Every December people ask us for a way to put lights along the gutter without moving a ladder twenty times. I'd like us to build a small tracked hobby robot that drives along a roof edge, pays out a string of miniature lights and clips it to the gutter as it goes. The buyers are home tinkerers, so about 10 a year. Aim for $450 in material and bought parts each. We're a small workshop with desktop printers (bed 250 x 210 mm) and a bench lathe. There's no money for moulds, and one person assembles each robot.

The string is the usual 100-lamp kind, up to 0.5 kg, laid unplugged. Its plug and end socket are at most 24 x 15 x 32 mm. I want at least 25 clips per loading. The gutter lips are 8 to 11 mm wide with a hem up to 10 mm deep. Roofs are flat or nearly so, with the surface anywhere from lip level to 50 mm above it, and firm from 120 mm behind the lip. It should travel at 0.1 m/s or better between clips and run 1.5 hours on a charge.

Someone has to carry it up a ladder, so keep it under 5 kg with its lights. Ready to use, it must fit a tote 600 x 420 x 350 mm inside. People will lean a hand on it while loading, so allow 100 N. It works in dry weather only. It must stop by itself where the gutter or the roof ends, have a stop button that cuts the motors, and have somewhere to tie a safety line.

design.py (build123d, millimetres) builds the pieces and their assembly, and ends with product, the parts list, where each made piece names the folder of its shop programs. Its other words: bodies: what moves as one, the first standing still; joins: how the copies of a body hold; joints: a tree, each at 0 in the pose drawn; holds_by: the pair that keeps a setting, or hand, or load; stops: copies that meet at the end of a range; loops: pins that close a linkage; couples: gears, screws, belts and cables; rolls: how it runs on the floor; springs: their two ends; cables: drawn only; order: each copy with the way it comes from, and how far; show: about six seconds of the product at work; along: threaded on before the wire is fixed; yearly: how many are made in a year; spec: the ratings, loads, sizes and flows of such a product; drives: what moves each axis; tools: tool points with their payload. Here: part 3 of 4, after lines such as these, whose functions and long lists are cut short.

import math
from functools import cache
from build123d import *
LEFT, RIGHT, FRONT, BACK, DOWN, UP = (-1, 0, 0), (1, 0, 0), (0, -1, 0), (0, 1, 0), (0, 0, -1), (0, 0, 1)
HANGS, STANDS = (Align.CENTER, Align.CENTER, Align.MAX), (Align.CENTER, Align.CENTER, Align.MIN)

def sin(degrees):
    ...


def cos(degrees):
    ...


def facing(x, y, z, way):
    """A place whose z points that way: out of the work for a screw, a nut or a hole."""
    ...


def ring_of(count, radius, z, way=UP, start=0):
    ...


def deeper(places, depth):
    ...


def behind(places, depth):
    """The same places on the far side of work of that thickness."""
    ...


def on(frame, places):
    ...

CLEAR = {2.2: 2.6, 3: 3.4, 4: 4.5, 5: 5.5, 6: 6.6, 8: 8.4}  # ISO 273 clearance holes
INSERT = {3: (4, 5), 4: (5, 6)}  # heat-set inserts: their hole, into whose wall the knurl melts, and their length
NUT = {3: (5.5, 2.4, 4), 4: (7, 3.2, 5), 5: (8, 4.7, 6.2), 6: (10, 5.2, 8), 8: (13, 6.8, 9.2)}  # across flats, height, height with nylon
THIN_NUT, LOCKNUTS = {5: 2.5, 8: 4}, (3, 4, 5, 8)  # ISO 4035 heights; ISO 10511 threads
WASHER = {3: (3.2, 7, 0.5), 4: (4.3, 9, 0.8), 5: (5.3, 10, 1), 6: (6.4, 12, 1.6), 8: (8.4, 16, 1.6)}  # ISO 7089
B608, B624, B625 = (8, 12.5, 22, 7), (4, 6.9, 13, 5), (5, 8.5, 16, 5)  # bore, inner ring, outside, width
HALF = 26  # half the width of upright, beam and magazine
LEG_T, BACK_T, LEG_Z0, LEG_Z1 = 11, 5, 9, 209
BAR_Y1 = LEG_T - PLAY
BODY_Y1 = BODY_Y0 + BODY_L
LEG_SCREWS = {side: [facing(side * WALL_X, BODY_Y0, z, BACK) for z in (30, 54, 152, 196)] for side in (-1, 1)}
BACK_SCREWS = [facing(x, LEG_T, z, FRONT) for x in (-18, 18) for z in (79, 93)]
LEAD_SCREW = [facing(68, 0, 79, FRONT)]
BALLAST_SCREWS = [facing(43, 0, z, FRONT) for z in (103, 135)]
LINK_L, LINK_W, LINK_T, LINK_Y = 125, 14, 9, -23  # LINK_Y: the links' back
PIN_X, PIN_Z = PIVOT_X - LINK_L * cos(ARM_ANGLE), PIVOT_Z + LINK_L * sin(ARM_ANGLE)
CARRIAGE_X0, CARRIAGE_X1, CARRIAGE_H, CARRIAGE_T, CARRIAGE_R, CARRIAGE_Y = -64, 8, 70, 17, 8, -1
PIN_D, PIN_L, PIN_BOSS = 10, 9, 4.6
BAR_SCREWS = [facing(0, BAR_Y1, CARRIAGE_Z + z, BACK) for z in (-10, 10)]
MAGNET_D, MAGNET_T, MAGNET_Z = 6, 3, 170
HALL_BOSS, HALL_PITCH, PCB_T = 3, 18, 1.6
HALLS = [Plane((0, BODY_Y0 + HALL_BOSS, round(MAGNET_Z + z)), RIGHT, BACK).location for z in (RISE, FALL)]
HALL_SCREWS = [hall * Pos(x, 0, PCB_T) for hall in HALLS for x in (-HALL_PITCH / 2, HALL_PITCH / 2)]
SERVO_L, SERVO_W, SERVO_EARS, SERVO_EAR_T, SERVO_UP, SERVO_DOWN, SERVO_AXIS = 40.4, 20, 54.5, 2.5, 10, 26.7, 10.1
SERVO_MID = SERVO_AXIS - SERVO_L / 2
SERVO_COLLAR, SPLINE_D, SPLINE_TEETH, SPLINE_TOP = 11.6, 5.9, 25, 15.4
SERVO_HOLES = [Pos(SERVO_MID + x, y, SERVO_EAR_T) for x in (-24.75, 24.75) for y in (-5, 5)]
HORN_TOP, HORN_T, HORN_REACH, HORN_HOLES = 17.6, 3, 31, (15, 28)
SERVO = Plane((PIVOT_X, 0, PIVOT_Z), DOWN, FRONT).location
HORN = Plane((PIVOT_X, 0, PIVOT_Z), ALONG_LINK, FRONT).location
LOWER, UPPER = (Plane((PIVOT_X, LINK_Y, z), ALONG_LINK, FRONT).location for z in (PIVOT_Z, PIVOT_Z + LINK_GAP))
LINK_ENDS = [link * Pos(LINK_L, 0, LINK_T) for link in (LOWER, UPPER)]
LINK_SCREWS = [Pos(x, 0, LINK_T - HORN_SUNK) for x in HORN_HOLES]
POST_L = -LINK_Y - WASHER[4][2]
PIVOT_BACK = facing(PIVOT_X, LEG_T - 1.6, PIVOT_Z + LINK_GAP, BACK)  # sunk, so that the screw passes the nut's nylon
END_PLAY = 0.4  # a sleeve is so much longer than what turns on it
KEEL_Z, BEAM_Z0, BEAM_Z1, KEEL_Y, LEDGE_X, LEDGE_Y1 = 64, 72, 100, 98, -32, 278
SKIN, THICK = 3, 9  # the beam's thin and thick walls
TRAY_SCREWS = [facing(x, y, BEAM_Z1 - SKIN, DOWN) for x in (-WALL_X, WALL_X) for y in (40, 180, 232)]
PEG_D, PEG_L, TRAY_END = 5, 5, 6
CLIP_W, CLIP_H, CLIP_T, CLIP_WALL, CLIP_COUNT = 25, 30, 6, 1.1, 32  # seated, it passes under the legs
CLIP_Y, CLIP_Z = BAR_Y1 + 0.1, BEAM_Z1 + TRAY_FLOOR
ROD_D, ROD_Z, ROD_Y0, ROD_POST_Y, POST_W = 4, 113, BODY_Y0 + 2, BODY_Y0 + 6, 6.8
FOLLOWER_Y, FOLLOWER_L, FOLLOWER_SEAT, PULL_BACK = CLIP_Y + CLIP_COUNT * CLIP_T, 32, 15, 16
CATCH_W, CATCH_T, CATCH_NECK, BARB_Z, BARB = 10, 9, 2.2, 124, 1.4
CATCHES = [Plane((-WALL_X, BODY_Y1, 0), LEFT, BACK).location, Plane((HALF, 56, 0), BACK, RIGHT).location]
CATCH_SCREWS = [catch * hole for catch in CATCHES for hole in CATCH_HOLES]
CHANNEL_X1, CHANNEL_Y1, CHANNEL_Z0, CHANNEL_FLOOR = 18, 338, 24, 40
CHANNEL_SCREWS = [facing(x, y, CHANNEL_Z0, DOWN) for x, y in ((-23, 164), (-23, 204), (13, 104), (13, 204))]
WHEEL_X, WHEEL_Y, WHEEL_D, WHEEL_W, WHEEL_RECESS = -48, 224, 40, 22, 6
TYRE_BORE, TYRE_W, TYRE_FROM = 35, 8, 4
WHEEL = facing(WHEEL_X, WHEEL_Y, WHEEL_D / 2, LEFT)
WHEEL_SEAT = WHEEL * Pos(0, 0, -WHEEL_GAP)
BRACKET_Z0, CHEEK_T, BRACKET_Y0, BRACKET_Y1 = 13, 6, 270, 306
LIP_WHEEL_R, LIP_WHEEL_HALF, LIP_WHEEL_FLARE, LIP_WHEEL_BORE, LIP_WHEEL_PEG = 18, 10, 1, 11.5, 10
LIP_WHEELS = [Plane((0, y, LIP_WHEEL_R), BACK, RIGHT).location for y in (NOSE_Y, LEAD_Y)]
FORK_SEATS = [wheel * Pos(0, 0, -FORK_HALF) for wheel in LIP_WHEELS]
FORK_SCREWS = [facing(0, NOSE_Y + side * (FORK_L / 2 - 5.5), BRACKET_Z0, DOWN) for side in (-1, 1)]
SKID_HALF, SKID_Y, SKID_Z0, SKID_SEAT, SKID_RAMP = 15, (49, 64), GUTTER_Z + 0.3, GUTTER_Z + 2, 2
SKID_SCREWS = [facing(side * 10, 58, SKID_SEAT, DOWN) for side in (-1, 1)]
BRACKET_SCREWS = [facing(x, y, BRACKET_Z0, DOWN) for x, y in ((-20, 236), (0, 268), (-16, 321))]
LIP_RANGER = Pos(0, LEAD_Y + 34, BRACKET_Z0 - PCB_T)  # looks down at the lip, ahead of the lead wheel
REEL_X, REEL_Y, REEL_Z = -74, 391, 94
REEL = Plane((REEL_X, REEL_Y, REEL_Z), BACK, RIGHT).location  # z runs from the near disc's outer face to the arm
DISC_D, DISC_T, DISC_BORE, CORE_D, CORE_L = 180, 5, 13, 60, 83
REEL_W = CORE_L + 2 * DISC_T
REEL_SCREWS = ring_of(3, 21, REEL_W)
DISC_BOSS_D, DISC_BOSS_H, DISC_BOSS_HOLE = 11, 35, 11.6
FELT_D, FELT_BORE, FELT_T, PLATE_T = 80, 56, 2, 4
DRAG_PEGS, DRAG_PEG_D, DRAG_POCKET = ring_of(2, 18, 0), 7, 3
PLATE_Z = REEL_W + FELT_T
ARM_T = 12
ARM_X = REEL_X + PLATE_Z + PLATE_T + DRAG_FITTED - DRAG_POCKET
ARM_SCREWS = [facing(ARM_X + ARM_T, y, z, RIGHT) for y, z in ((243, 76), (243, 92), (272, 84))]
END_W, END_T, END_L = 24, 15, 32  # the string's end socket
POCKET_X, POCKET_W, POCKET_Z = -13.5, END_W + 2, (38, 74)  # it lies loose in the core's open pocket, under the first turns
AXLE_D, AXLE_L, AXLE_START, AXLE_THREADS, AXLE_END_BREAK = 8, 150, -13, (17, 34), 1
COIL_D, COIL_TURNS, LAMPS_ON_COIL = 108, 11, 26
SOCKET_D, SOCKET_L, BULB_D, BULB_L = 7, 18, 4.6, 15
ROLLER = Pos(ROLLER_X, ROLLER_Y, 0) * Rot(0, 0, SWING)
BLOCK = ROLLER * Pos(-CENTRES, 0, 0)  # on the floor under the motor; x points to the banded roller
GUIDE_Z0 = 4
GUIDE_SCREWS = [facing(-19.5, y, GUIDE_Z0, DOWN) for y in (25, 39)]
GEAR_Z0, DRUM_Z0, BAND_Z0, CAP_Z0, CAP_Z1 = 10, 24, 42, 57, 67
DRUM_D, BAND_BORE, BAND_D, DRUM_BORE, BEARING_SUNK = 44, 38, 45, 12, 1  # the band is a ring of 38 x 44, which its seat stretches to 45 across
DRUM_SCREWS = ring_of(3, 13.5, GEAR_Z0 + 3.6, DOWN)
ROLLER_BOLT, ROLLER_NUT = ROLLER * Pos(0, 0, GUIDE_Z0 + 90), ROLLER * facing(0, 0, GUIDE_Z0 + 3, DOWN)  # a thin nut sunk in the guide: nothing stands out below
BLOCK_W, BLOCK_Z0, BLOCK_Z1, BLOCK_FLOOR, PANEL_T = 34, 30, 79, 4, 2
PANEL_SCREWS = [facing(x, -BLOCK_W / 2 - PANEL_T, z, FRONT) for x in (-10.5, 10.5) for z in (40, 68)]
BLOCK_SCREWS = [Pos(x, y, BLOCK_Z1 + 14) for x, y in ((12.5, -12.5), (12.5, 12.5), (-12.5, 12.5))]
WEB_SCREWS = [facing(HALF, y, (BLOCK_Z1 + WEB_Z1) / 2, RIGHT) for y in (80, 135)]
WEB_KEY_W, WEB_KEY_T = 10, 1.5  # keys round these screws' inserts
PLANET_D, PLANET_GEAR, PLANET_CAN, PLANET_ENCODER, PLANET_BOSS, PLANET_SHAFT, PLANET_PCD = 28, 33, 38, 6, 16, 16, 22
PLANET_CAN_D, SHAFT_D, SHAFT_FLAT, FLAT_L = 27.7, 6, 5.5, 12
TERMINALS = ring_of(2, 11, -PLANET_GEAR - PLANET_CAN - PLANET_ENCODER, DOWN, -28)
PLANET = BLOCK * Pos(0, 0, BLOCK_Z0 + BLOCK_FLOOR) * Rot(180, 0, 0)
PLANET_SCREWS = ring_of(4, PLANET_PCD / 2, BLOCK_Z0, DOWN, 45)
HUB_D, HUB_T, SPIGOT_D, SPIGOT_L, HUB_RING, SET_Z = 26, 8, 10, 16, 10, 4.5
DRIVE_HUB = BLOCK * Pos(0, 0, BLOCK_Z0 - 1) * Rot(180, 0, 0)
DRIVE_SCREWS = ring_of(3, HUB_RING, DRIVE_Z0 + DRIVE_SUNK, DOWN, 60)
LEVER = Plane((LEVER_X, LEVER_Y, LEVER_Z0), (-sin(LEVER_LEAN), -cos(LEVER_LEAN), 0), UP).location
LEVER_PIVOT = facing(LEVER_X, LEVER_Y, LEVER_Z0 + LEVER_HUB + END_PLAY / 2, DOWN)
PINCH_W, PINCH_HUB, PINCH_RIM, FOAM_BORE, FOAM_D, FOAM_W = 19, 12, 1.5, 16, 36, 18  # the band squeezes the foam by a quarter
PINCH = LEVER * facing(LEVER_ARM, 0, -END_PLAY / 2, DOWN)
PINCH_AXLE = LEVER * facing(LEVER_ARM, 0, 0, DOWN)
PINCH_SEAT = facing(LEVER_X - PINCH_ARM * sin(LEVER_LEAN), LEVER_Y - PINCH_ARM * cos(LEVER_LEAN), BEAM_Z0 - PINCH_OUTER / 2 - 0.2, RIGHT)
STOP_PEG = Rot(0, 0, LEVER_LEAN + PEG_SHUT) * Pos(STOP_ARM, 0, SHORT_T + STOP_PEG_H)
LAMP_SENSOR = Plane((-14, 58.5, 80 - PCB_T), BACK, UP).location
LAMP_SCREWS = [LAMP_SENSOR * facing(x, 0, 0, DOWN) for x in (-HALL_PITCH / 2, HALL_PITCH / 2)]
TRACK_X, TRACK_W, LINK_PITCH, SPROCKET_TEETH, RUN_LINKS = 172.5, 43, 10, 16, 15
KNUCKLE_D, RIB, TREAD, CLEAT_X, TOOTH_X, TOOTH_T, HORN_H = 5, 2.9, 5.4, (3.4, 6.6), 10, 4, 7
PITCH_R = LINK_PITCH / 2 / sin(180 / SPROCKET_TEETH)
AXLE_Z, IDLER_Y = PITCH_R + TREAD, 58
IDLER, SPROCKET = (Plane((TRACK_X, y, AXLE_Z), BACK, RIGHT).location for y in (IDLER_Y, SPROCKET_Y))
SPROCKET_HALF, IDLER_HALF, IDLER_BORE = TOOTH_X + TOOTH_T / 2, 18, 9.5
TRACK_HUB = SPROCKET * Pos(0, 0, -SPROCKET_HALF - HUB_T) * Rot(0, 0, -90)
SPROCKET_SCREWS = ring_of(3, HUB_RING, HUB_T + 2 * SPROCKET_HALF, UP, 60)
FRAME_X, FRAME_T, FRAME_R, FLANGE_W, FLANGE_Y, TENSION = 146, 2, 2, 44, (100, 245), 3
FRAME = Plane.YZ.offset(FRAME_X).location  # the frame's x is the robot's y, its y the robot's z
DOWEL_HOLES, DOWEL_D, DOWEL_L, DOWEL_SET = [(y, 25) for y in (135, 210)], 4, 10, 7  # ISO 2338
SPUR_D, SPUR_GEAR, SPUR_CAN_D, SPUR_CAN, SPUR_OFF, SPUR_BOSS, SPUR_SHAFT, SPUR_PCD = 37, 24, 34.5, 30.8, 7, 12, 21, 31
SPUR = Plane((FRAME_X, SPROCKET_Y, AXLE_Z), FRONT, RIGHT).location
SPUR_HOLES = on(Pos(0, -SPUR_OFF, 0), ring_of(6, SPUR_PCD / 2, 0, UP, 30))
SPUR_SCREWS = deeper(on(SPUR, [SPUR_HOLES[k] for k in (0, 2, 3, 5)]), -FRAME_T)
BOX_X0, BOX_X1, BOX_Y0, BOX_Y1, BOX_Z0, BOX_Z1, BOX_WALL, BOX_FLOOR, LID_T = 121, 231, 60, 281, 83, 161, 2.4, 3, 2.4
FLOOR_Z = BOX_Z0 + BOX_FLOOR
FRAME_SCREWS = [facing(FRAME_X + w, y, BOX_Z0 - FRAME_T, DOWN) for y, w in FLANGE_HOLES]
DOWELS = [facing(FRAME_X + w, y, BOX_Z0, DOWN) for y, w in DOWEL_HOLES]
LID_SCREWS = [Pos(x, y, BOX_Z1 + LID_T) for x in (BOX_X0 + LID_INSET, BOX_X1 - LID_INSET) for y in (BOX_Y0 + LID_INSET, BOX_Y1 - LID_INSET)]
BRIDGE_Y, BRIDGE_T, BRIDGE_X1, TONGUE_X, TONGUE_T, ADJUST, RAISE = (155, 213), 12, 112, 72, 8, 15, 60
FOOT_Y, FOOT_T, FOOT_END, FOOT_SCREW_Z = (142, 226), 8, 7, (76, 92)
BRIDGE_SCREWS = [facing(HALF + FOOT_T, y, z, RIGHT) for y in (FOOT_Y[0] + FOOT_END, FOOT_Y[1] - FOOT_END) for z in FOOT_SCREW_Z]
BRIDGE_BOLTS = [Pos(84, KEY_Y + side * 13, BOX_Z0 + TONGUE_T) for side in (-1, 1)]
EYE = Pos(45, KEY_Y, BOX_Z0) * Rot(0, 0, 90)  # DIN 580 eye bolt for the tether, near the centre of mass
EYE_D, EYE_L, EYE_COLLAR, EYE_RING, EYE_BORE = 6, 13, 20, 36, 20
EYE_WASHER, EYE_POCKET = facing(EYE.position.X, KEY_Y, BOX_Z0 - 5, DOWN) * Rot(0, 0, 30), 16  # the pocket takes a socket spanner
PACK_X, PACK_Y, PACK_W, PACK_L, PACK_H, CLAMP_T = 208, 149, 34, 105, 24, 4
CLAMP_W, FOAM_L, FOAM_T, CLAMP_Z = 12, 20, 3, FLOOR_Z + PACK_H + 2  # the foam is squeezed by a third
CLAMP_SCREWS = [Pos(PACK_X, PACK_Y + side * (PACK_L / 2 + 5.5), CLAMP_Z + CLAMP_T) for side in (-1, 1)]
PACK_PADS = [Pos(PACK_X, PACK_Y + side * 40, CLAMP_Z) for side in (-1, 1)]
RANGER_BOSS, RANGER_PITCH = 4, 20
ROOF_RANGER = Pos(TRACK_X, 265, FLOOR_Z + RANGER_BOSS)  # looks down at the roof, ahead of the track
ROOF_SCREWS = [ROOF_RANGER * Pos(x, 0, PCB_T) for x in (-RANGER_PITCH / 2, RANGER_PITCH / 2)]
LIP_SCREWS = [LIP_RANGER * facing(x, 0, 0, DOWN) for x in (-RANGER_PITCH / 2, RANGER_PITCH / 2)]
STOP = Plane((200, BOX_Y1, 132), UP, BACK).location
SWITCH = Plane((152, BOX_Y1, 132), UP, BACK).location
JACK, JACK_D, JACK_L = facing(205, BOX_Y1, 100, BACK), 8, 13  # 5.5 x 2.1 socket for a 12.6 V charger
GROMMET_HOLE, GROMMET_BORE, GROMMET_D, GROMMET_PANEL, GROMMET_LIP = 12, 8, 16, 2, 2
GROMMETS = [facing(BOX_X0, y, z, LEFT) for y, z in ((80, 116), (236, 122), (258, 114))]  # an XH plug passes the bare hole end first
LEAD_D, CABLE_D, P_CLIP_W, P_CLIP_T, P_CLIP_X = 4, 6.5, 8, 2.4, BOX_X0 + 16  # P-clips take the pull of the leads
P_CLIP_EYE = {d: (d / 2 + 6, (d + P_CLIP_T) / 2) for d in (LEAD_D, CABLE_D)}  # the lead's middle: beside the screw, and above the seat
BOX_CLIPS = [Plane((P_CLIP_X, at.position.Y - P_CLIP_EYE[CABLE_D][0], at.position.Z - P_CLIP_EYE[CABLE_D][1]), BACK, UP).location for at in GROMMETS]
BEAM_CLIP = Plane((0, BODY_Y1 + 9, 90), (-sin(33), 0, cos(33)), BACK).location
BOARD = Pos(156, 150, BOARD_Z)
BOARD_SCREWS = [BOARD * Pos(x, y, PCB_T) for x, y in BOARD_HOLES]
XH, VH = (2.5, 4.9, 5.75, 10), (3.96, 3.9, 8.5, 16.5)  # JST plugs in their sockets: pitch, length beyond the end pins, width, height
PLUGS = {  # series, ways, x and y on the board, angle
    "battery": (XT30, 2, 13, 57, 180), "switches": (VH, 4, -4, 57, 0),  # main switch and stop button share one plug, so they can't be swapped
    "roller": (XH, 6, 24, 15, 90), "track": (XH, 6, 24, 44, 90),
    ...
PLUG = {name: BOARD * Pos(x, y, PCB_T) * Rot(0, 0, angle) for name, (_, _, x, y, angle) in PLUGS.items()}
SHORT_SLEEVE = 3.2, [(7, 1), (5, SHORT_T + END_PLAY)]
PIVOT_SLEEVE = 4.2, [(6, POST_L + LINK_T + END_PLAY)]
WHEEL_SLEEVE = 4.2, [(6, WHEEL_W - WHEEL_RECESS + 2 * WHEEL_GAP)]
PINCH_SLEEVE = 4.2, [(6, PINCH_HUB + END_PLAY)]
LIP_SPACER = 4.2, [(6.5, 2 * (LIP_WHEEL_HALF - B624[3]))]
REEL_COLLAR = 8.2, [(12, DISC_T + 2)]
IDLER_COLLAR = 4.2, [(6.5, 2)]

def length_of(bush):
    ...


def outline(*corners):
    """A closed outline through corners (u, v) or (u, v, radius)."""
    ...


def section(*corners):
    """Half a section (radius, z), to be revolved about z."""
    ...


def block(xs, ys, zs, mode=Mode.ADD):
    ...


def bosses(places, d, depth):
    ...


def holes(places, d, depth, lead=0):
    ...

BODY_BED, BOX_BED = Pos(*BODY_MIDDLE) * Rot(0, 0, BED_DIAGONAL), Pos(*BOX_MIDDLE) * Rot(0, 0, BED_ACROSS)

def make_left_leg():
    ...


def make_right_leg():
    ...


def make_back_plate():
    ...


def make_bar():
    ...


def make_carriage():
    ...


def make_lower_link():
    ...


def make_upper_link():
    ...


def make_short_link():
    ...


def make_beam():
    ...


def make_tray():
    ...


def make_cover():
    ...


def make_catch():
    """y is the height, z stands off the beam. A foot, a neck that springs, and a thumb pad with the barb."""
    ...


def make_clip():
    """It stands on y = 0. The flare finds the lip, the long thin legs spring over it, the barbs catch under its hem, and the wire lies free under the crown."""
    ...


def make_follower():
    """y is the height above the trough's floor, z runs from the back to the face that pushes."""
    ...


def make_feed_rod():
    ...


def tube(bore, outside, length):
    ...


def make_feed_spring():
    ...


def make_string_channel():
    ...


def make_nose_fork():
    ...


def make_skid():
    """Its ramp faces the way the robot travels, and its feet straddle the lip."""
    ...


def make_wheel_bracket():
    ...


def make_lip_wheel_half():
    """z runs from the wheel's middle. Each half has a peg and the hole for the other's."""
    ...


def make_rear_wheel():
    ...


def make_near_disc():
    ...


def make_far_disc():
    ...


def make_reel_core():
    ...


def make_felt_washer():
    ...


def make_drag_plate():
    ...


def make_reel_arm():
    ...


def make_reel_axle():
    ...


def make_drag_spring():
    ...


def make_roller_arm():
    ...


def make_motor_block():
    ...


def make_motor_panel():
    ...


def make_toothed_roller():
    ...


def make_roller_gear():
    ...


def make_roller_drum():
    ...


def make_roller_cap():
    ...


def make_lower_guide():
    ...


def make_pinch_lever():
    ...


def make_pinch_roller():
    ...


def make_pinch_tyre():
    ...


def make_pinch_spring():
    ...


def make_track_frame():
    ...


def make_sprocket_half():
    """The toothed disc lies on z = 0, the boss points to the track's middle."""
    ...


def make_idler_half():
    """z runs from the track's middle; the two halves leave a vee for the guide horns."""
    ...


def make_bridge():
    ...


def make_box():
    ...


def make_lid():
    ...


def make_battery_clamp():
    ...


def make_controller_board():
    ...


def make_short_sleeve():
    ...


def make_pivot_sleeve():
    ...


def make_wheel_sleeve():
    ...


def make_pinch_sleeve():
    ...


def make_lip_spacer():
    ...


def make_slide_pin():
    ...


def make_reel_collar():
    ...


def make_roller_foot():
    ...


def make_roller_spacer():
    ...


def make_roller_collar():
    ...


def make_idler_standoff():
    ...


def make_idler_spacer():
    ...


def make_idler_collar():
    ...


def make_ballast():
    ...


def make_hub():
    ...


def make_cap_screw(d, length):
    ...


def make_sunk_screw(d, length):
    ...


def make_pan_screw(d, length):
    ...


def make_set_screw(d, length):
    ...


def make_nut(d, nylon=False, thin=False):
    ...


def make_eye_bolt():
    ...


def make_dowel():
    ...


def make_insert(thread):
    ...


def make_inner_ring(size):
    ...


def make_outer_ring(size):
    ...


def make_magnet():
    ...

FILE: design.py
# ---------------------------------------------------------------- bought: drives and track


def make_servo_case():
    with BuildPart() as case:
        block((SERVO_AXIS - SERVO_L, SERVO_AXIS), (-SERVO_W / 2, SERVO_W / 2), (-SERVO_DOWN, SERVO_UP))
        fillet(case.edges().filter_by(Axis.Z), 1)
        with BuildSketch():
            with Locations((SERVO_MID, 0)):
                RectangleRounded(SERVO_EARS, SERVO_W, 1.6)
        extrude(amount=SERVO_EAR_T)
        holes(SERVO_HOLES, 4.4, SERVO_EAR_T)
        bosses([Pos(0, 0, SERVO_COLLAR)], 13, 2)
        bosses([Pos(-8, 0, SERVO_COLLAR)], 10, 2)
        holes([Pos(0, 0, SERVO_COLLAR)], SPLINE_D + 0.1, 2)
    return case.part


def spline(mode, play=0.0):
    """The servo's 25-tooth spline, from the horn's underside up."""
    with BuildSketch(Plane.XY.offset(SERVO_COLLAR + 0.5)) as teeth:
        Polygon(*[((SPLINE_D / 2 + play - 0.3 * (k % 2)) * cos(180 * k / SPLINE_TEETH), (SPLINE_D / 2 + play - 0.3 * (k % 2)) * sin(180 * k / SPLINE_TEETH)) for k in range(2 * SPLINE_TEETH)], align=None)
    extrude(teeth.sketch, amount=SPLINE_TOP - SERVO_COLLAR - 0.5, mode=mode)


def make_servo_output():
    with BuildPart() as output:
        bosses([Pos(0, 0, SERVO_COLLAR + 0.5)], SPLINE_D, 2.5)
        spline(Mode.ADD)
        holes([Pos(0, 0, SPLINE_TOP)], 3, 4.8)
    return output.part


def make_servo_horn():
    with BuildPart() as horn:
        with BuildSketch(Plane.XY.offset(HORN_TOP)):
            SlotOverall(2 * HORN_REACH + 2, 8)
        extrude(amount=-HORN_T)
        bosses([Pos(0, 0, HORN_TOP)], 12, HORN_TOP - SERVO_COLLAR - 0.5)
        spline(Mode.SUBTRACT, 0.02)
        holes([Pos(0, 0, HORN_TOP)], 3.2, HORN_T)
        holes([Pos(side * x, 0, HORN_TOP) for x in HORN_HOLES for side in (-1, 1)], 3, HORN_T)
    return horn.part


def make_planetary_motor():
    end = PLANET_GEAR + PLANET_CAN
    with BuildPart() as motor:
        bosses([Pos()], PLANET_D, PLANET_GEAR)
        chamfer(motor.edges().filter_by(GeomType.CIRCLE), 0.4)
        bosses([Pos(0, 0, -PLANET_GEAR)], PLANET_CAN_D, PLANET_CAN)
        bosses([Pos(0, 0, -end)], PLANET_D - 3, PLANET_ENCODER)
        block((-7.5, 7.5), (-8, -3), (-end - PLANET_ENCODER - 4, -end - PLANET_ENCODER))  # six-way socket
        bosses([Pos(0, 0, 2)], PLANET_BOSS, 2)
        holes(ring_of(4, PLANET_PCD / 2, 0, UP, 45), 3, 5)
        holes([Pos(0, 0, 2)], SHAFT_D + 0.06, 7)
    return motor.part


def make_solder_tag():
    """A brush's tag in its bead of solder."""
    with BuildPart() as terminal:
        Cylinder(1.4, 1.8, align=STANDS)
        fillet(terminal.edges().group_by(Axis.Z)[-1], 1)
        Box(0.5, 2, 3, align=STANDS)
    return terminal.part


def make_spur_motor():
    end = SPUR_GEAR + SPUR_CAN
    with BuildPart() as motor:
        bosses([Pos(0, -SPUR_OFF, 0)], SPUR_D, SPUR_GEAR)
        bosses([Pos(0, -SPUR_OFF, -SPUR_GEAR)], SPUR_CAN_D, SPUR_CAN)
        fillet(motor.edges().filter_by(GeomType.CIRCLE).group_by(Axis.Z)[0], 2)
        bosses([Pos(0, -SPUR_OFF, -end)], 14, 13)  # encoder magnet, its board and the six-way socket
        bosses([Pos(0, -SPUR_OFF, -end - 2.5)], SPUR_CAN_D - 2, PCB_T)
        block((-14, -8), (-SPUR_OFF - 7.5, 7.5 - SPUR_OFF), (-end - 9.5, -end - 2.5))
        bosses([Pos(0, 0, 6)], SPUR_BOSS, 6)
        holes(SPUR_HOLES, 3, 3.5)
        holes([Pos(0, 0, 6)], SHAFT_D + 0.06, 11)
    return motor.part


def make_motor_shaft(length):
    """The flat faces +x."""
    with BuildPart() as shaft:
        bosses([Pos(0, 0, length)], SHAFT_D, length + 5)
        chamfer(shaft.edges().group_by(Axis.Z)[-1], 0.4)
        block((SHAFT_FLAT - SHAFT_D / 2, SHAFT_D), (-SHAFT_D, SHAFT_D), (length - FLAT_L, length), Mode.SUBTRACT)
    return shaft.part


def track_links():
    """Each link's place about the idler's axis; x runs to the sprocket, z across. A link has its pin at the origin and its tread toward -y."""
    run, step, places = RUN_LINKS * LINK_PITCH, 360 / SPROCKET_TEETH, []
    for start, turn in ((0, 0), (run, 180)):
        places += [Pos(start, 0, 0) * Rot(0, 0, turn) * Pos(k * LINK_PITCH, -PITCH_R, 0) for k in range(RUN_LINKS)]
        places += [Pos(run - start, 0, 0) * Rot(0, 0, turn + k * step) * Pos(0, -PITCH_R, 0) * Rot(0, 0, step / 2) for k in range(SPROCKET_TEETH // 2)]
    return places


def make_track():
    w = TRACK_W / 2
    with BuildPart() as link:
        block((1, LINK_PITCH - 1), (-1.5, 1.5), (0.6 - w, w - 0.6))
        block(CLEAT_X, (-RIB, 0), (-w, w))
        block((3, 7), (1, HORN_H), (-2, 2))
        for z in (-TOOTH_X, TOOTH_X):
            block((0, LINK_PITCH), (-RIB, 2), (z - TOOTH_T / 2 - 0.5, z + TOOTH_T / 2 + 0.5), Mode.SUBTRACT)  # windows for the teeth
        Cylinder(KNUCKLE_D / 2, TRACK_W)
        for z in (-15, -5, 5, 15):
            with Locations((-1, 0, z)):
                Box(4, 6, 0.6, mode=Mode.SUBTRACT)  # gaps between the hinge's fingers
        Cylinder(0.8, TRACK_W)
    with BuildPart() as track:
        with Locations(*track_links()):
            add(link.part)
    return track.part


def make_track_cleat():
    with BuildPart() as cleat:
        block(CLEAT_X, (-TREAD, -RIB), (-TRACK_W / 2, TRACK_W / 2))
        for z in (-13, -4.5, 4.5, 13):
            block(CLEAT_X, (-TREAD, 1.5 - TREAD), (z - 1, z + 1), Mode.SUBTRACT)
    return cleat.part


# ---------------------------------------------------------------- bought: electrics


def make_battery():
    with BuildPart() as pack:
        Box(PACK_W, PACK_L, PACK_H, align=STANDS)
        fillet(pack.edges(), 2)
    return pack.part


def make_battery_pad():
    with BuildPart() as pad:
        Box(CLAMP_W, FOAM_L, FOAM_T, align=HANGS)
    return pad.part


def make_sensor(pitch, width):
    """A small board with its chip underneath and a socket on top."""
    with BuildPart() as sensor:
        Box(pitch + 5, width, PCB_T, align=STANDS)
        holes([Pos(x, 0, PCB_T) for x in (-pitch / 2, pitch / 2)], CLEAR[2.2], PCB_T)
        Box(4.4, 3, 1.4, align=HANGS)
        Box(pitch - 8, 4.5, PCB_T + 6, align=STANDS)
    return sensor.part


def make_plug(series, ways):
    pitch, ends, width, high = series
    with BuildPart() as plug:
        Box(pitch * (ways - 1) + ends, width, 0.7 * high, align=STANDS)
        Box(pitch * (ways - 1) + ends - 1.6, width - 1.6, high, align=STANDS)
        block((-0.5, 0.5), (0, width / 2), (0, high))  # key
    return plug.part


def make_rocker_housing():
    with BuildPart() as housing:
        Box(21, 15, 2, align=STANDS)
        fillet(housing.edges().filter_by(Axis.Z), 1)
        Box(18.9, 12.7, 12.5, align=HANGS)
        with BuildSketch(Plane.XZ):  # snap wedges
            Polygon((9.4, -BOX_WALL), (10.15, -BOX_WALL - 0.1), (9.4, -8), align=None)
            mirror(about=Plane.YZ)
        extrude(amount=2.9, both=True)
        block((-8.45, 8.45), (-5.65, 5.65), (-4.6, 2), Mode.SUBTRACT)
        with Locations(Pos(0, 0, 1) * Rot(90, 0, 0)):
            Cylinder(0.65, 12.2, mode=Mode.SUBTRACT)
        with Locations((0, 0, -12.5), (7, 0, -12.5)):
            Box(0.8, 4.8, 7.5, align=HANGS)
    return housing.part


def make_rocker():
    with BuildPart() as rocker:
        with BuildSketch(Plane.XZ.shift_origin((0, 0, 1))):
            Circle(8.3)
            Polygon((0, 1.3), (8.3, 2.8), (8.3, -2), (-8.3, -2), (-8.3, 2.8), align=None, rotation=10, mode=Mode.INTERSECT)
        extrude(amount=5.5, both=True)
        with Locations(Pos(0, 0, 1) * Rot(90, 0, 0)):
            Cylinder(0.6, 12.1)
    return rocker.part


def make_stop_body():
    with BuildPart() as body:
        Cylinder(14.75, 11, align=STANDS)
        fillet(body.edges().group_by(Axis.Z)[-1], 1.2)
        bosses([Pos()], 22, 13)
        holes([Pos(0, 0, 11)], 18.3, 5.8)
    return body.part


def make_stop_head():
    with BuildPart() as head:
        bosses([Pos(0, 0, 39)], 30, 19)
        fillet(head.edges().group_by(Axis.Z)[-1], 9.5)
        fillet(head.edges().group_by(Axis.Z)[0], 1.5)
        bosses([Pos(0, 0, 20)], 18, 9.8)
    return head.part


def make_stop_nut():
    with BuildPart() as nut:
        bosses([Pos(0, 0, -BOX_WALL)], 29, 6)
        holes(ring_of(12, 14.5, -BOX_WALL), 2.9, 6)
        holes([Pos(0, 0, -BOX_WALL)], 22, 6)
    return nut.part


def make_stop_contacts():
    with BuildPart() as contacts:
        block((-14.75, 14.75), (-14.75, 14.75), (-19, -13))
        fillet(contacts.edges().filter_by(Axis.Z), 2)
        block((-4.85, 4.85), (-19, 19), (-47, -19))
        holes([facing(0, y, -47, DOWN) for y in (-14, 14)], 6.5, 1)
    return contacts.part


def make_charge_jack():
    with BuildPart() as jack:
        Cylinder(5, 2, align=STANDS)
        bosses([Pos()], JACK_D, 8)
        bosses([Pos()], 6.5, JACK_L)
        holes([Pos(0, 0, 2)], 5.6, 9)
        bosses([Pos(0, 0, 1)], 2, 8)
    return jack.part


def make_grommet():
    bore, hole, rim, back = GROMMET_BORE / 2, GROMMET_HOLE / 2, GROMMET_D / 2, -GROMMET_PANEL - GROMMET_LIP
    with BuildPart() as grommet:
        revolve(section((bore, GROMMET_LIP, 0.4), (rim, GROMMET_LIP, 1), (rim, 0), (hole, 0), (hole, -GROMMET_PANEL), (rim, -GROMMET_PANEL), (rim, back, 1), (bore, back, 0.4)), Axis.Z)
    return grommet.part


def make_p_clip(d):
    """Closed: the screw at the origin, the lead along y."""
    reach, rise = P_CLIP_EYE[d]
    with BuildPart() as clip:
        with BuildSketch(Plane.XZ):
            with Locations((reach / 2 - 2, P_CLIP_T / 2)):
                Rectangle(reach + 4, P_CLIP_T)
            with Locations((reach, rise)):
                Circle(rise)
                Circle(d / 2, mode=Mode.SUBTRACT)
        extrude(amount=P_CLIP_W / 2, both=True)
        holes([Pos(0, 0, P_CLIP_T)], CLEAR[3], P_CLIP_T)
    return clip.part


# ---------------------------------------------------------------- the string of lights


def coil_lamps():
    """Lamps stand out of the coil at all angles."""
    pitch = (CORE_L - 26) / (LAMPS_ON_COIL - 1)
    return [Rot(0, 0, 137.5 * k) * Pos(COIL_D / 2 - 5, 0, 13 + k * pitch) * Rot(0, 0, (38, -42, 48)[k % 3]) * Rot(0, 90 + (12, -12)[k % 2], 0) for k in range(LAMPS_ON_COIL)]


def make_coil():
    turn = (CORE_L - 2) / COIL_TURNS
    with BuildPart() as coil:
        with BuildSketch(Plane.XZ):
            add(outline((CORE_D / 2, 1), (COIL_D / 2 - 7, 1), (COIL_D / 2 - 7, CORE_L - 1), (CORE_D / 2, CORE_L - 1)))
            for k in range(COIL_TURNS):
                with Locations((COIL_D / 2 - 9 - 2 * (k % 3), 1 + turn * (k + 0.5))):
                    SlotOverall(18, turn - 0.6)
        revolve(axis=Axis.Z)
        bosses(deeper(coil_lamps(), -SOCKET_L), SOCKET_D, SOCKET_L + 6)
    return coil.part


def make_end_socket():
    with BuildPart() as socket:
        with BuildSketch():
            RectangleRounded(END_T, END_W, 4)
        extrude(amount=END_L)
        chamfer(socket.faces().sort_by(Axis.Z)[0].edges(), 3)
        with Locations((0, -6.35, END_L), (0, 6.35, END_L)):
            Box(7, 2, 17, align=HANGS, mode=Mode.SUBTRACT)  # NEMA 1-15R
    return socket.part


def make_lamp_socket():
    with BuildPart() as socket:
        revolve(section((0, -3), (SOCKET_D / 2, -3, 1), (SOCKET_D / 2, SOCKET_L - 4), (SOCKET_D / 2 - 0.7, SOCKET_L), (0, SOCKET_L)), Axis.Z)
        holes([facing(SOCKET_D / 2, 0, 0, RIGHT)], 3.6, SOCKET_D)
    return socket.part


def make_bulb():
    with BuildPart() as bulb:
        revolve(section((0, 0), (BULB_D / 2, 0), (BULB_D / 2, BULB_L - 4, 4), (0.7, BULB_L), (0, BULB_L)), Axis.Z)
    return bulb.part

# ---------------------------------------------------------------- where the small parts sit

INSERTS_M3 = {  # by the piece that they are set in
    "Left leg": deeper(LEG_SCREWS[-1], BACK_T),
    "Right leg": deeper(LEG_SCREWS[1], BACK_T) + deeper(on(SERVO, SERVO_HOLES), SERVO_EAR_T),
    "Back plate": deeper(GUIDE_SCREWS, LEG_Z0 - GUIDE_Z0),
    "Carriage": deeper(BAR_SCREWS, BAR_Y1 - CARRIAGE_Y),
    "Beam": deeper(CHANNEL_SCREWS, KEEL_Z - CHANNEL_Z0) + deeper(CATCH_SCREWS, CATCH_T) + [BEAM_CLIP],
    "Tray": deeper(TRAY_SCREWS, SKIN),
    "Nose fork": deeper(SKID_SCREWS, BRACKET_Z0 - SKID_SEAT),
    "Motor block": deeper(on(BLOCK, BLOCK_SCREWS), BLOCK_SCREWS[0].position.Z - BLOCK_Z1),
    "Roller cap": deeper(on(ROLLER, DRUM_SCREWS), CAP_Z0 - DRUM_SCREWS[0].position.Z),
    "Box": deeper(LID_SCREWS, LID_T) + deeper(BOARD_SCREWS, PCB_T) + deeper(CLAMP_SCREWS, CLAMP_T) + BOX_CLIPS,
}
INSERTS_M4 = {
    "Beam": deeper(BACK_SCREWS, BACK_T) + deeper(BRIDGE_SCREWS, FOOT_T) + deeper(ARM_SCREWS, ARM_X + ARM_T - HALF) + [LEVER_PIVOT],
    "String channel": deeper(FORK_SCREWS + BRACKET_SCREWS, CHANNEL_Z0 - BRACKET_Z0),
    "Nose fork": [FORK_SEATS[0]],
    "Wheel bracket": [WHEEL_SEAT, FORK_SEATS[1]],
    "Near disc": deeper(on(REEL, REEL_SCREWS), REEL_W - DISC_T - DISC_BOSS_H),
    "Roller arm": deeper(WEB_SCREWS, 2 * HALF - WEB_KEY_T),
    "Pinch lever": [PINCH_AXLE],
    "Box": deeper(FRAME_SCREWS, FRAME_T),
}
W3, W4, W5, W8 = (WASHER[d][2] for d in (3, 4, 5, 8))
PIVOT = UPPER * Pos(0, 0, -POST_L)
LEAD_CLIP = Plane((LEAD_SCREW[0].position.X, LEG_T, LEAD_SCREW[0].position.Z), RIGHT, BACK).location
REEL_BEARINGS = [REEL * Pos(0, 0, z) for z in (DISC_T, DISC_T + CORE_L - B608[3])]
ROLLER_BEARINGS = [ROLLER * Pos(0, 0, z) for z in (GEAR_Z0 + BEARING_SUNK, CAP_Z1 - BEARING_SUNK - B625[3])]
IDLER_BEARINGS = [IDLER * Pos(0, 0, z) for z in (-IDLER_HALF, IDLER_HALF - B624[3])]
IDLER_BOLT = facing(FRAME_X, IDLER_Y, AXLE_Z, LEFT)
WHEEL_ENDS = deeper([WHEEL_SEAT, LEVER_PIVOT], -length_of(WHEEL_SLEEVE))
PINCH_END = PINCH_AXLE * Pos(0, 0, length_of(PINCH_SLEEVE))
LIP_BEARINGS = [wheel * Pos(0, 0, z) for wheel in LIP_WHEELS for z in (-LIP_WHEEL_HALF, LIP_WHEEL_HALF - B624[3])]
LIP_SPACERS = [wheel * Pos(0, 0, z) for wheel in LIP_WHEELS for z in (B624[3] - LIP_WHEEL_HALF, LIP_WHEEL_HALF)]  # between the bearings, and through the fork's side
LIP_AXLE_ENDS = deeper(LIP_WHEELS, -LIP_WHEEL_HALF - length_of(LIP_SPACER))
AXLE_END = REEL * Pos(0, 0, ARM_X + ARM_T - REEL_X)
REEL_NUT_Z = DISC_T - length_of(REEL_COLLAR)
# The string as it lies behind the robot: each lamp's foot, the way the wire runs there, and the way the lamp points.
LAID = [((26, -59, 19), (1, -0.8, 0), (-0.5, -0.7, -0.45)), ((153, 2, 14), (1, -0.2, 0.4), (-0.25, 0.45, 0.85)), ((152, -74, 34), (1, -0.6, 0), (0, -0.15, -1)), ((292, -16, 30), (1, 0, 0), (0, 0.5, 0.8))]
LAMPS = [Plane(at, Vector(run) - Vector(run).project_to_line(Vector(way)), way).location for at, run, way in LAID]


def point(place, x=0, y=0, z=0):
    return [round(v, 2) for v in (place * Pos(x, y, z)).position]


def copies(name, count, first=1):
    return [f"{name}-{k}" for k in range(first, first + count)]


def insert_names(name, table):
    names, first = {}, 1
    for host, places in table.items():
        names[host] = copies(name, len(places), first)
        first += len(places)
    return names


if __name__ == "__main__":
    catch, clip, hub, half_sprocket, half_idler, bulb, socket = make_catch(), make_clip(), make_hub(), make_sprocket_half(), make_idler_half(), make_bulb(), make_lamp_socket()
    short_sleeve, wheel_sleeve, slide_pin = make_short_sleeve(), make_wheel_sleeve(), make_slide_pin()
    cleat, grommet, hall, ranger = make_track_cleat(), make_grommet(), make_sensor(HALL_PITCH, 10), make_sensor(RANGER_PITCH, 12)
    pad, cable_clip, magnet, dowel, terminal = make_battery_pad(), make_p_clip(CABLE_D), make_magnet(), make_dowel(), make_solder_tag()
    half_lip_wheel, lip_spacer, idler_collar, ballast = make_lip_wheel_half(), make_lip_spacer(), make_idler_collar(), make_ballast()
    washer = {d: tube(*sizes) for d, sizes in WASHER.items()}
    locknut = {d: make_nut(d, nylon=True) for d in LOCKNUTS}
    insert = {d: make_insert(d) for d in INSERT}
    inner, outer = ({size: make(size) for size in (B608, B624, B625)} for make in (make_inner_ring, make_outer_ring))
    cap, sunk, pan, set_screw = cache(make_cap_screw), cache(make_sunk_screw), cache(make_pan_screw), make_set_screw(4, 8)
    plug = {name: make_plug(series, ways) for name, (series, ways, *_) in PLUGS.items()}
    assembly = Compound(children=[
        BODY_BED * make_beam(),  # Beam-1
        Pos() * make_back_plate(),  # Back plate-1
        Pos() * make_left_leg(),  # Left leg-1
        Pos() * make_right_leg(),  # Right leg-1
        *[place * sunk(4, 12) for place in BACK_SCREWS],  # Back screw
        *[place * sunk(3, 10) for place in LEG_SCREWS[-1] + LEG_SCREWS[1]],  # Leg screw
        *[place * hall for place in HALLS],  # Hall switch
        *[place * pan(2.2, 6.5) for place in HALL_SCREWS + LAMP_SCREWS + LIP_SCREWS + ROOF_SCREWS],  # Sensor screw
        SERVO * make_servo_case(),  # Servo-1
        HORN * make_servo_output(),  # Servo output-1
        *[place * pan(3, 8) for place in on(SERVO, SERVO_HOLES)],  # Servo screw
        *[place * ballast for place in behind(BALLAST_SCREWS, LEG_T)],  # Ballast
        *[place * cap(4, 20) for place in BALLAST_SCREWS],  # Ballast screw
        LEAD_CLIP * make_p_clip(LEAD_D),  # Lead clip-1
        *[place * cable_clip for place in (*BOX_CLIPS, BEAM_CLIP)],  # Cable clip
        *[place * pan(3, 8) for place in deeper([*BOX_CLIPS, BEAM_CLIP], -P_CLIP_T)],  # Clip screw
        LEAD_SCREW[0] * pan(3, 20),  # Lead screw-1
        LEAD_CLIP * Pos(0, 0, P_CLIP_T) * locknut[3],  # Locknut M3-1
        HORN * make_servo_horn(),  # Servo horn-1
        HORN * Pos(0, 0, HORN_TOP) * pan(3, 6),  # Horn screw-1
        LOWER * make_lower_link(),  # Lower link-1
        *[place * sunk(3, 16) for place in on(LOWER, LINK_SCREWS)],  # Link screw
        UPPER * make_upper_link(),  # Upper link-1
        PIVOT * make_pivot_sleeve(),  # Pivot sleeve-1
        PIVOT * Pos(0, 0, length_of(PIVOT_SLEEVE)) * washer[4],  # Black washer-1
        PIVOT * Pos(0, 0, length_of(PIVOT_SLEEVE) + W4) * cap(4, 50),  # Pivot screw-1
        *[place * washer[4] for place in (PIVOT * Pos(0, 0, -W4), PIVOT_BACK)],  # Washer M4
        PIVOT_BACK * Pos(0, 0, W4) * locknut[4],  # Locknut M4-1
        Plane((PIN_X, LINK_Y - LINK_T - W3 - END_PLAY / 2, PIN_Z), UP, FRONT).location * make_short_link(),  # Short link-1
        *[place * short_sleeve for place in behind(LINK_ENDS, -W3 - length_of(SHORT_SLEEVE))],  # Short sleeve
        *[place * washer[3] for place in LINK_ENDS],  # Washer M3
        *[end * Pos(0, 0, W3 + length_of(SHORT_SLEEVE)) * pan(3, 30) for end in LINK_ENDS],  # Pin screw
        *[place * slide_pin for place in behind(LINK_ENDS, LINK_T + PIN_BOSS)],  # Slide pin
        Pos() * make_bar(),  # Bar-1
        Pos() * make_carriage(),  # Carriage-1
        *[place * sunk(3, 16) for place in BAR_SCREWS],  # Bar screw
        *[place * magnet for place in deeper([facing(0, BAR_Y1, MAGNET_Z, BACK), LEVER * STOP_PEG], MAGNET_T + 0.2)],  # Magnet
        BODY_BED * make_tray(),  # Tray-1
        *[place * cap(3, 8) for place in TRAY_SCREWS],  # Tray screw
        BODY_BED * make_cover(),  # Cover-1
        *[place * catch for place in CATCHES],  # Catch
        *[place * pan(3, 14) for place in CATCH_SCREWS],  # Catch screw
        *[Plane((0, CLIP_Y + (k + 1) * CLIP_T, CLIP_Z), RIGHT, FRONT).location * clip for k in range(CLIP_COUNT)],  # Clip
        Plane((0, FOLLOWER_Y + FOLLOWER_L, CLIP_Z), RIGHT, FRONT).location * make_follower(),  # Follower-1
        facing(0, ROD_Y0, ROD_Z, BACK) * make_feed_rod(),  # Feed rod-1
        facing(0, BODY_Y1 - TRAY_END, ROD_Z, FRONT) * make_feed_spring(),  # Feed spring-1
        BODY_BED * make_string_channel(),  # String channel-1
        *[place * sunk(3, 45) for place in CHANNEL_SCREWS],  # Channel screw
        Pos() * make_wheel_bracket(),  # Wheel bracket-1
        Pos() * make_nose_fork(),  # Nose fork-1
        Pos() * make_skid(),  # Skid-1
        *[place * sunk(3, 12) for place in SKID_SCREWS],  # Skid screw
        *[place * sunk(4, 16) for place in BRACKET_SCREWS + FORK_SCREWS],  # Bracket screw
        *[wheel * Rot(0, turn, 0) * half_lip_wheel for wheel in LIP_WHEELS for turn in (180, 0)],  # Lip wheel half
        *[place * outer[B624] for place in LIP_BEARINGS],  # Lip bearing
        *[place * inner[B624] for place in LIP_BEARINGS],  # Lip bearing inner ring
        *[place * lip_spacer for place in LIP_SPACERS],  # Lip spacer
        *[place * washer[4] for place in LIP_AXLE_ENDS],  # Washer M4
        *[place * cap(4, 40) for place in deeper(LIP_AXLE_ENDS, -W4)],  # Lip axle
        WHEEL * make_rear_wheel(),  # Rear wheel-1
        WHEEL * Pos(0, 0, TYRE_FROM) * tube(TYRE_BORE, WHEEL_D, TYRE_W),  # Tyre-1
        *[place * wheel_sleeve for place in (WHEEL_SEAT, LEVER_PIVOT)],  # Wheel sleeve
        *[place * washer[4] for place in (*WHEEL_ENDS, PINCH_END)],  # Black washer
        *[place * cap(4, 25) for place in deeper(WHEEL_ENDS, -W4)],  # Wheel screw
        LEVER * make_pinch_lever(),  # Pinch lever-1
        PINCH * make_pinch_roller(),  # Pinch roller-1
        PINCH * Pos(0, 0, PINCH_RIM) * make_pinch_tyre(),  # Pinch tyre-1
        PINCH_AXLE * make_pinch_sleeve(),  # Pinch sleeve-1
        PINCH_END * Pos(0, 0, W4) * cap(4, 20),  # Pinch screw-1
        PINCH_SEAT * make_pinch_spring(),  # Pinch spring-1
        LAMP_SENSOR * hall,  # Lamp sensor-1
        Pos() * make_reel_arm(),  # Reel arm-1
        *[place * cap(4, 30) for place in ARM_SCREWS],  # Arm screw
        REEL * Pos(0, 0, AXLE_START) * make_reel_axle(),  # Reel axle-1
        AXLE_END * Pos(0, 0, DRAG_POCKET - ARM_T - W8 - NUT[8][1]) * make_nut(8),  # Nut M8-1
        *[AXLE_END * Pos(0, 0, z) * washer[8] for z in (0, DRAG_POCKET - ARM_T - W8)],  # Washer M8
        AXLE_END * Pos(0, 0, W8) * locknut[8],  # Locknut M8-1
        REEL * Pos(0, 0, PLATE_Z + PLATE_T) * make_drag_spring(),  # Drag spring-1
        REEL * Pos(0, 0, PLATE_Z) * make_drag_plate(),  # Drag plate-1
        REEL * Pos(0, 0, REEL_W) * make_felt_washer(),  # Felt washer-1
        REEL * make_near_disc(),  # Near disc-1
        REEL * Pos(0, 0, DISC_T) * make_reel_core(),  # Reel core-1
        REEL * Pos(0, 0, REEL_W) * Rot(180, 0, 0) * make_far_disc(),  # Far disc-1
        *[place * sunk(4, 60) for place in on(REEL, REEL_SCREWS)],  # Reel screw
        *[place * outer[B608] for place in REEL_BEARINGS],  # Reel bearing
        *[place * inner[B608] for place in REEL_BEARINGS],  # Reel bearing inner ring
        REEL * Pos(0, 0, REEL_NUT_Z) * make_reel_collar(),  # Reel collar-1
        REEL * Pos(0, 0, REEL_NUT_Z) * Rot(180, 0, 0) * locknut[8],  # Locknut M8-2
        REEL * Pos(0, 0, DISC_T) * make_coil(),  # Light coil-1
        *[REEL * Pos(0, 0, DISC_T) * place * bulb for place in deeper(coil_lamps(), -SOCKET_L)],  # Coil bulb
        REEL * Pos(POCKET_X - END_T / 2, 0, DISC_T + POCKET_Z[1] - END_L - 1) * make_end_socket(),  # End socket-1
        *[place * socket for place in LAMPS],  # Lamp socket
        *[place * bulb for place in deeper(LAMPS, -SOCKET_L)],  # Lamp bulb
        Pos() * make_roller_arm(),  # Roller arm-1
        *[place * cap(4, 60) for place in WEB_SCREWS],  # Web screw
        BLOCK * make_motor_block(),  # Motor block-1
        *[place * cap(3, 20) for place in on(BLOCK, BLOCK_SCREWS)],  # Block screw
        BLOCK * make_motor_panel(),  # Motor panel-1
        *[place * pan(2.2, 6.5) for place in on(BLOCK, PANEL_SCREWS)],  # Panel screw
        PLANET * make_planetary_motor(),  # Roller motor-1
        PLANET * make_motor_shaft(PLANET_SHAFT),  # Roller motor shaft-1
        *[place * terminal for place in on(PLANET, TERMINALS)],  # Solder tag
        *[place * sunk(3, 8) for place in on(BLOCK, PLANET_SCREWS)],  # Roller motor screw
        *[place * hub for place in (DRIVE_HUB, TRACK_HUB)],  # Hub
        *[place * facing(SHAFT_FLAT - SHAFT_D / 2 + 8, 0, SET_Z, RIGHT) * set_screw for place in (DRIVE_HUB, TRACK_HUB)],  # Set screw
        BLOCK * make_toothed_roller(),  # Toothed roller-1
        *[place * sunk(3, 20) for place in on(BLOCK, DRIVE_SCREWS)],  # Gear screw
        ROLLER * make_roller_gear(),  # Roller gear-1
        ROLLER * make_roller_drum(),  # Roller drum-1
        ROLLER * Pos(0, 0, BAND_Z0) * tube(BAND_BORE, BAND_D, CAP_Z0 - BAND_Z0),  # Roller band-1
        ROLLER * make_roller_cap(),  # Roller cap-1
        *[place * cap(3, 50) for place in on(ROLLER, DRUM_SCREWS)],  # Drum screw
        *[place * outer[B625] for place in ROLLER_BEARINGS],  # Roller bearing
        *[place * inner[B625] for place in ROLLER_BEARINGS],  # Roller bearing inner ring
        ROLLER * Pos(0, 0, LEG_Z0) * make_roller_foot(),  # Roller foot-1
        ROLLER_BEARINGS[0] * Pos(0, 0, B625[3]) * make_roller_spacer(),  # Roller spacer-1
        ROLLER * facing(0, 0, BLOCK_Z1, DOWN) * make_roller_collar(),  # Roller collar-1
        ROLLER_BOLT * cap(5, 90),  # Roller bolt-1
        ROLLER_NUT * make_nut(5, thin=True),  # Nut M5-1
        Pos() * make_lower_guide(),  # Lower guide-1
        *[place * sunk(3, 10) for place in GUIDE_SCREWS],  # Guide screw
        Pos() * make_bridge(),  # Bridge-1
        *[place * washer[4] for place in BRIDGE_SCREWS],  # Washer M4
        *[place * cap(4, 16) for place in deeper(BRIDGE_SCREWS, -W4)],  # Bridge screw
        EYE * make_eye_bolt(),  # Eye bolt-1
        EYE_WASHER * washer[EYE_D],  # Washer M6-1
        EYE_WASHER * Pos(0, 0, WASHER[EYE_D][2]) * make_nut(EYE_D),  # Nut M6-1
        *[place * washer[5] for place in BRIDGE_BOLTS + behind(BRIDGE_BOLTS, TONGUE_T + BRIDGE_T)],  # Washer M5
        *[place * cap(5, 30) for place in deeper(BRIDGE_BOLTS, -W5)],  # Bridge bolt
        *[place * locknut[5] for place in behind(BRIDGE_BOLTS, TONGUE_T + BRIDGE_T + W5)],  # Locknut M5
        BOX_BED * make_box(),  # Box-1
        BOX_BED * make_lid(),  # Lid-1
        *[place * pan(3, 8) for place in LID_SCREWS],  # Lid screw
        FRAME * make_track_frame(),  # Track frame-1
        *[place * cap(4, 8) for place in FRAME_SCREWS],  # Frame screw
        *[place * dowel for place in deeper(DOWELS, DOWEL_SET)],  # Dowel
        SPUR * make_spur_motor(),  # Track motor-1
        SPUR * Rot(0, 0, 90) * make_motor_shaft(SPUR_SHAFT),  # Track motor shaft-1
        *[place * pan(3, 5) for place in SPUR_SCREWS],  # Track motor screw
        *[TRACK_HUB * place * half_sprocket for place in (Pos(0, 0, HUB_T), Pos(0, 0, HUB_T + 2 * SPROCKET_HALF) * Rot(180, 0, 0))],  # Sprocket half
        *[place * cap(3, 30) for place in on(TRACK_HUB, SPROCKET_SCREWS)],  # Sprocket screw
        *[IDLER * Rot(turn, 0, 0) * half_idler for turn in (180, 0)],  # Idler half
        *[place * outer[B624] for place in IDLER_BEARINGS],  # Idler bearing
        *[place * inner[B624] for place in IDLER_BEARINGS],  # Idler bearing inner ring
        facing(FRAME_X + FRAME_T, IDLER_Y, AXLE_Z, RIGHT) * make_idler_standoff(),  # Idler standoff-1
        IDLER_BEARINGS[0] * Pos(0, 0, B624[3]) * make_idler_spacer(),  # Idler spacer-1
        *[place * idler_collar for place in (IDLER * Pos(0, 0, IDLER_HALF), *FORK_SEATS)],  # Idler collar
        IDLER_BOLT * washer[4],  # Black washer-5
        IDLER_BOLT * Pos(0, 0, W4) * cap(4, 55),  # Idler bolt-1
        IDLER * Pos(0, 0, IDLER_HALF + length_of(IDLER_COLLAR)) * locknut[4],  # Locknut M4-2
        IDLER * make_track(),  # Track-1
        *[place * cleat for place in on(IDLER, track_links())],  # Track cleat
        Pos(PACK_X, PACK_Y, FLOOR_Z) * make_battery(),  # Battery-1
        Pos(PACK_X, PACK_Y, CLAMP_Z) * make_battery_clamp(),  # Battery clamp-1
        *[place * pad for place in PACK_PADS],  # Battery pad
        *[place * pan(3, 10) for place in CLAMP_SCREWS],  # Clamp screw
        BOARD * make_controller_board(),  # Controller board-1
        *[place * pan(3, 6) for place in BOARD_SCREWS],  # Board screw
        PLUG["battery"] * plug["battery"],  # Battery plug-1
        PLUG["switches"] * plug["switches"],  # Power plug-1
        *[PLUG[name] * plug[name] for name in ("roller", "track")],  # Motor plug
        PLUG["servo"] * plug["servo"],  # Servo plug-1
        *[PLUG[name] * plug[name] for name in ("top", "bottom", "lamp")],  # Signal plug
        *[PLUG[name] * plug[name] for name in ("lip edge", "roof edge")],  # Sensor plug
        *[place * ranger for place in (LIP_RANGER, ROOF_RANGER)],  # Edge sensor
        *[place * grommet for place in GROMMETS],  # Grommet
        JACK * make_charge_jack(),  # Charge jack-1
        behind([JACK], BOX_WALL)[0] * make_nut(JACK_D, thin=True),  # Jack nut-1
        SWITCH * make_rocker_housing(),  # Main switch-1
        SWITCH * make_rocker(),  # Main switch rocker-1
        STOP * make_stop_body(),  # Stop button-1
        STOP * make_stop_head(),  # Stop button head-1
        STOP * make_stop_nut(),  # Stop button nut-1
        STOP * make_stop_contacts(),  # Stop button contacts-1
        *[place * insert[3] for places in INSERTS_M3.values() for place in places],  # Insert M3
        *[place * insert[4] for places in INSERTS_M4.values() for place in places],  # Insert M4
    ])


# ---------------------------------------------------------------- the product

GREEN, BLUE, YELLOW, ORANGE, GREY, RED = "#35a85a plastic", "#23359c plastic", "#d2a03c plastic", "#f8702c plastic", "#565a70 plastic", "#8e1020 plastic"
IN3, IN4 = insert_names("Insert M3", INSERTS_M3), insert_names("Insert M4", INSERTS_M4)
CLEATS = copies("Track cleat", len(track_links()))
SERVO_NAME = "hobby servo standard 60 g, digital, 180 deg, 2 N m"
PLANET_NAME = "planetary gear motor 28 mm, 12 V, 60 rpm, 0.6 N m, with Hall encoder"
SPUR_NAME = "gear motor 37 mm, 12 V, 60 rpm, 0.5 N m, encoder"
SWITCH_NAME = "rectangular rocker switch 21 x 15, cut-out 19.2 x 13, 1-pole, 10 A"
STOP_NAME = "emergency stop button 22 mm, 30 mm head, twist release, 1 NC"
TRACK_NAME = "hobby link track (chain of 46 plastic links on steel pins, with rubber cleats), 43 wide, pitch 10"
LIGHTS_NAME = "string of 100 miniature lights, unplugged"


def made(name, material, finish, **more):
    return name, {"folder": name.lower().replace(" ", "_"), "material": material, "finish": finish, **more}


def unit(bought, material, finish, grams, **more):
    return {"bought": bought, "material": material, "finish": finish, "grams": grams, **more}


def thread(place, d, pitch, depth, male=False):
    return {"male": male, "d": d, "pitch": pitch, "from": point(place), "to": point(place, z=-depth)}


def put(what, way=None, travel=60, **more):
    step = {"put": [what] if isinstance(what, str) else list(what), **more}
    return step | {"from": list(way), "travel": travel} if way else step


def group(name, *steps):
    return {"group": name, "steps": list(steps)}


def set_inserts(host):
    """The steps that melt a piece's inserts in, one for each side."""
    sides = {}
    for names, table in ((IN3, INSERTS_M3), (IN4, INSERTS_M4)):
        for name, place in zip(names.get(host, []), table.get(host, [])):
            sides.setdefault(tuple(round(v, 3) + 0.0 for v in place.z_axis.direction), []).append(name)
    return [put(names, way, 12) for way, names in sides.items()]


def bearing(name, k):
    return [f"{name} bearing-{k}", f"{name} bearing inner ring-{k}"]


def fit_lip_wheel(k):
    """The steps that build a lip wheel and set it in its fork."""
    a, b = 2 * k + 1, 2 * k + 2
    return [group(f"lip wheel {k + 1}", put(f"Lip wheel half-{a}"), put(bearing("Lip", a), LEFT, 12), put(f"Lip spacer-{a}", RIGHT, 20), put(f"Lip wheel half-{b}", RIGHT, 20), put(bearing("Lip", b), RIGHT, 12)),
            put(f"Idler collar-{k + 2}", RIGHT, 10), put(f"@lip wheel {k + 1}", DOWN, 35), put(f"Lip spacer-{b}", RIGHT, 15), put(f"Washer M4-{k + 3}", RIGHT, 10), put(f"Lip axle-{k + 1}", RIGHT, 45)]


def wire(d, finish, *through):
    return {"d": d, "finish": finish, "through": [["frame", [round(v, 2) for v in at], list(way)] for at, way in through]}


def plugged(name, way, pin=0):
    """Where a lead leaves (UP) or enters (DOWN) its plug on the board."""
    return point(PLUG[name], pin, 0, PLUGS[name][0][3]), way


def through_grommet(k, y=0, z=0):
    at = GROMMETS[k].position
    return [((at.X + x, at.Y + y, at.Z + z), LEFT) for x in (P_CLIP_X + P_CLIP_W / 2 - BOX_X0, -2)]


def through_clip(place, d, beside=0):
    """Both ends of a P-clip's eye, for a lead that runs against the clip's y."""
    reach, rise = P_CLIP_EYE[d]
    return [(point(place, reach + beside, y, rise), tuple(round(-v, 3) for v in place.y_axis.direction)) for y in (P_CLIP_W / 2, 1 - P_CLIP_W / 2)]

def strand(side):
    """One of the string's two wires, from the coil through the channel, the nip, the bell mouth and the chute to the lamps that are laid."""
    def at_lamp(k):
        return [(point(LAMPS[k], x, 0, 0.9 * side * (-1) ** k), tuple(round(v, 2) for v in LAMPS[k].x_axis.direction)) for x in (-SOCKET_D / 2, SOCKET_D / 2)]

    def free(x, y, z, way, twist):
        return (x, y, z + side * twist), way

    return wire(1.7, "#1c3a30 plastic", free(-7, REEL_Y, REEL_Z - COIL_D / 2, FRONT, 0.9), free(-7, 310, 44, FRONT, 0.9), free(-7, 150, 46, FRONT, 0.9), free(-17, 112, 48, (-0.5, -0.9, 0), 0.9),
                free(-38, 75, 49, (-0.4, -0.9, 0), 0.9), free(-36.9, 58.2, 49, (0.44, -0.9, 0), 0.9), free(-29.5, 45, 47, (0.5, -0.8, -0.35), 0.9), free(-10, 28, 25, (0.55, -0.55, -0.6), 0.9),
                free(-2, 16, 11, (0.2, -0.6, -0.8), 0.9), free(4, 8.5, 3.5, (0.85, -0.45, -0.2), 0.9), free(24, 9, 5.5, (1, 0.2, 0.2), 0.9), free(42, 12, 11, (0.7, -0.7, 0.2), 0.9), free(32, -24, 12, (-0.5, -0.9, 0.1), 0.9),
                *at_lamp(0), free(91, -25, 10, (0.8, 0.6, 0), 2.2), *at_lamp(1),
                free(163, -19, 23, (-0.4, -0.9, 0.3), -2), *at_lamp(2), free(220, -44, 28, (0.9, 0.4, 0), 2.4), *at_lamp(3), free(352, -42, 6, (0.9, -0.35, -0.3), -0.9))


BLACK = {"finish": "blackened steel"}
PANEL_WAY, MOTOR_WAY = (tuple(round(v, 3) for v in way) for way in (-BLOCK.y_axis.direction, BLOCK.x_axis.direction))
PACK_END, PIN_GAP = PACK_Y + PACK_L / 2, VH[0] / 2
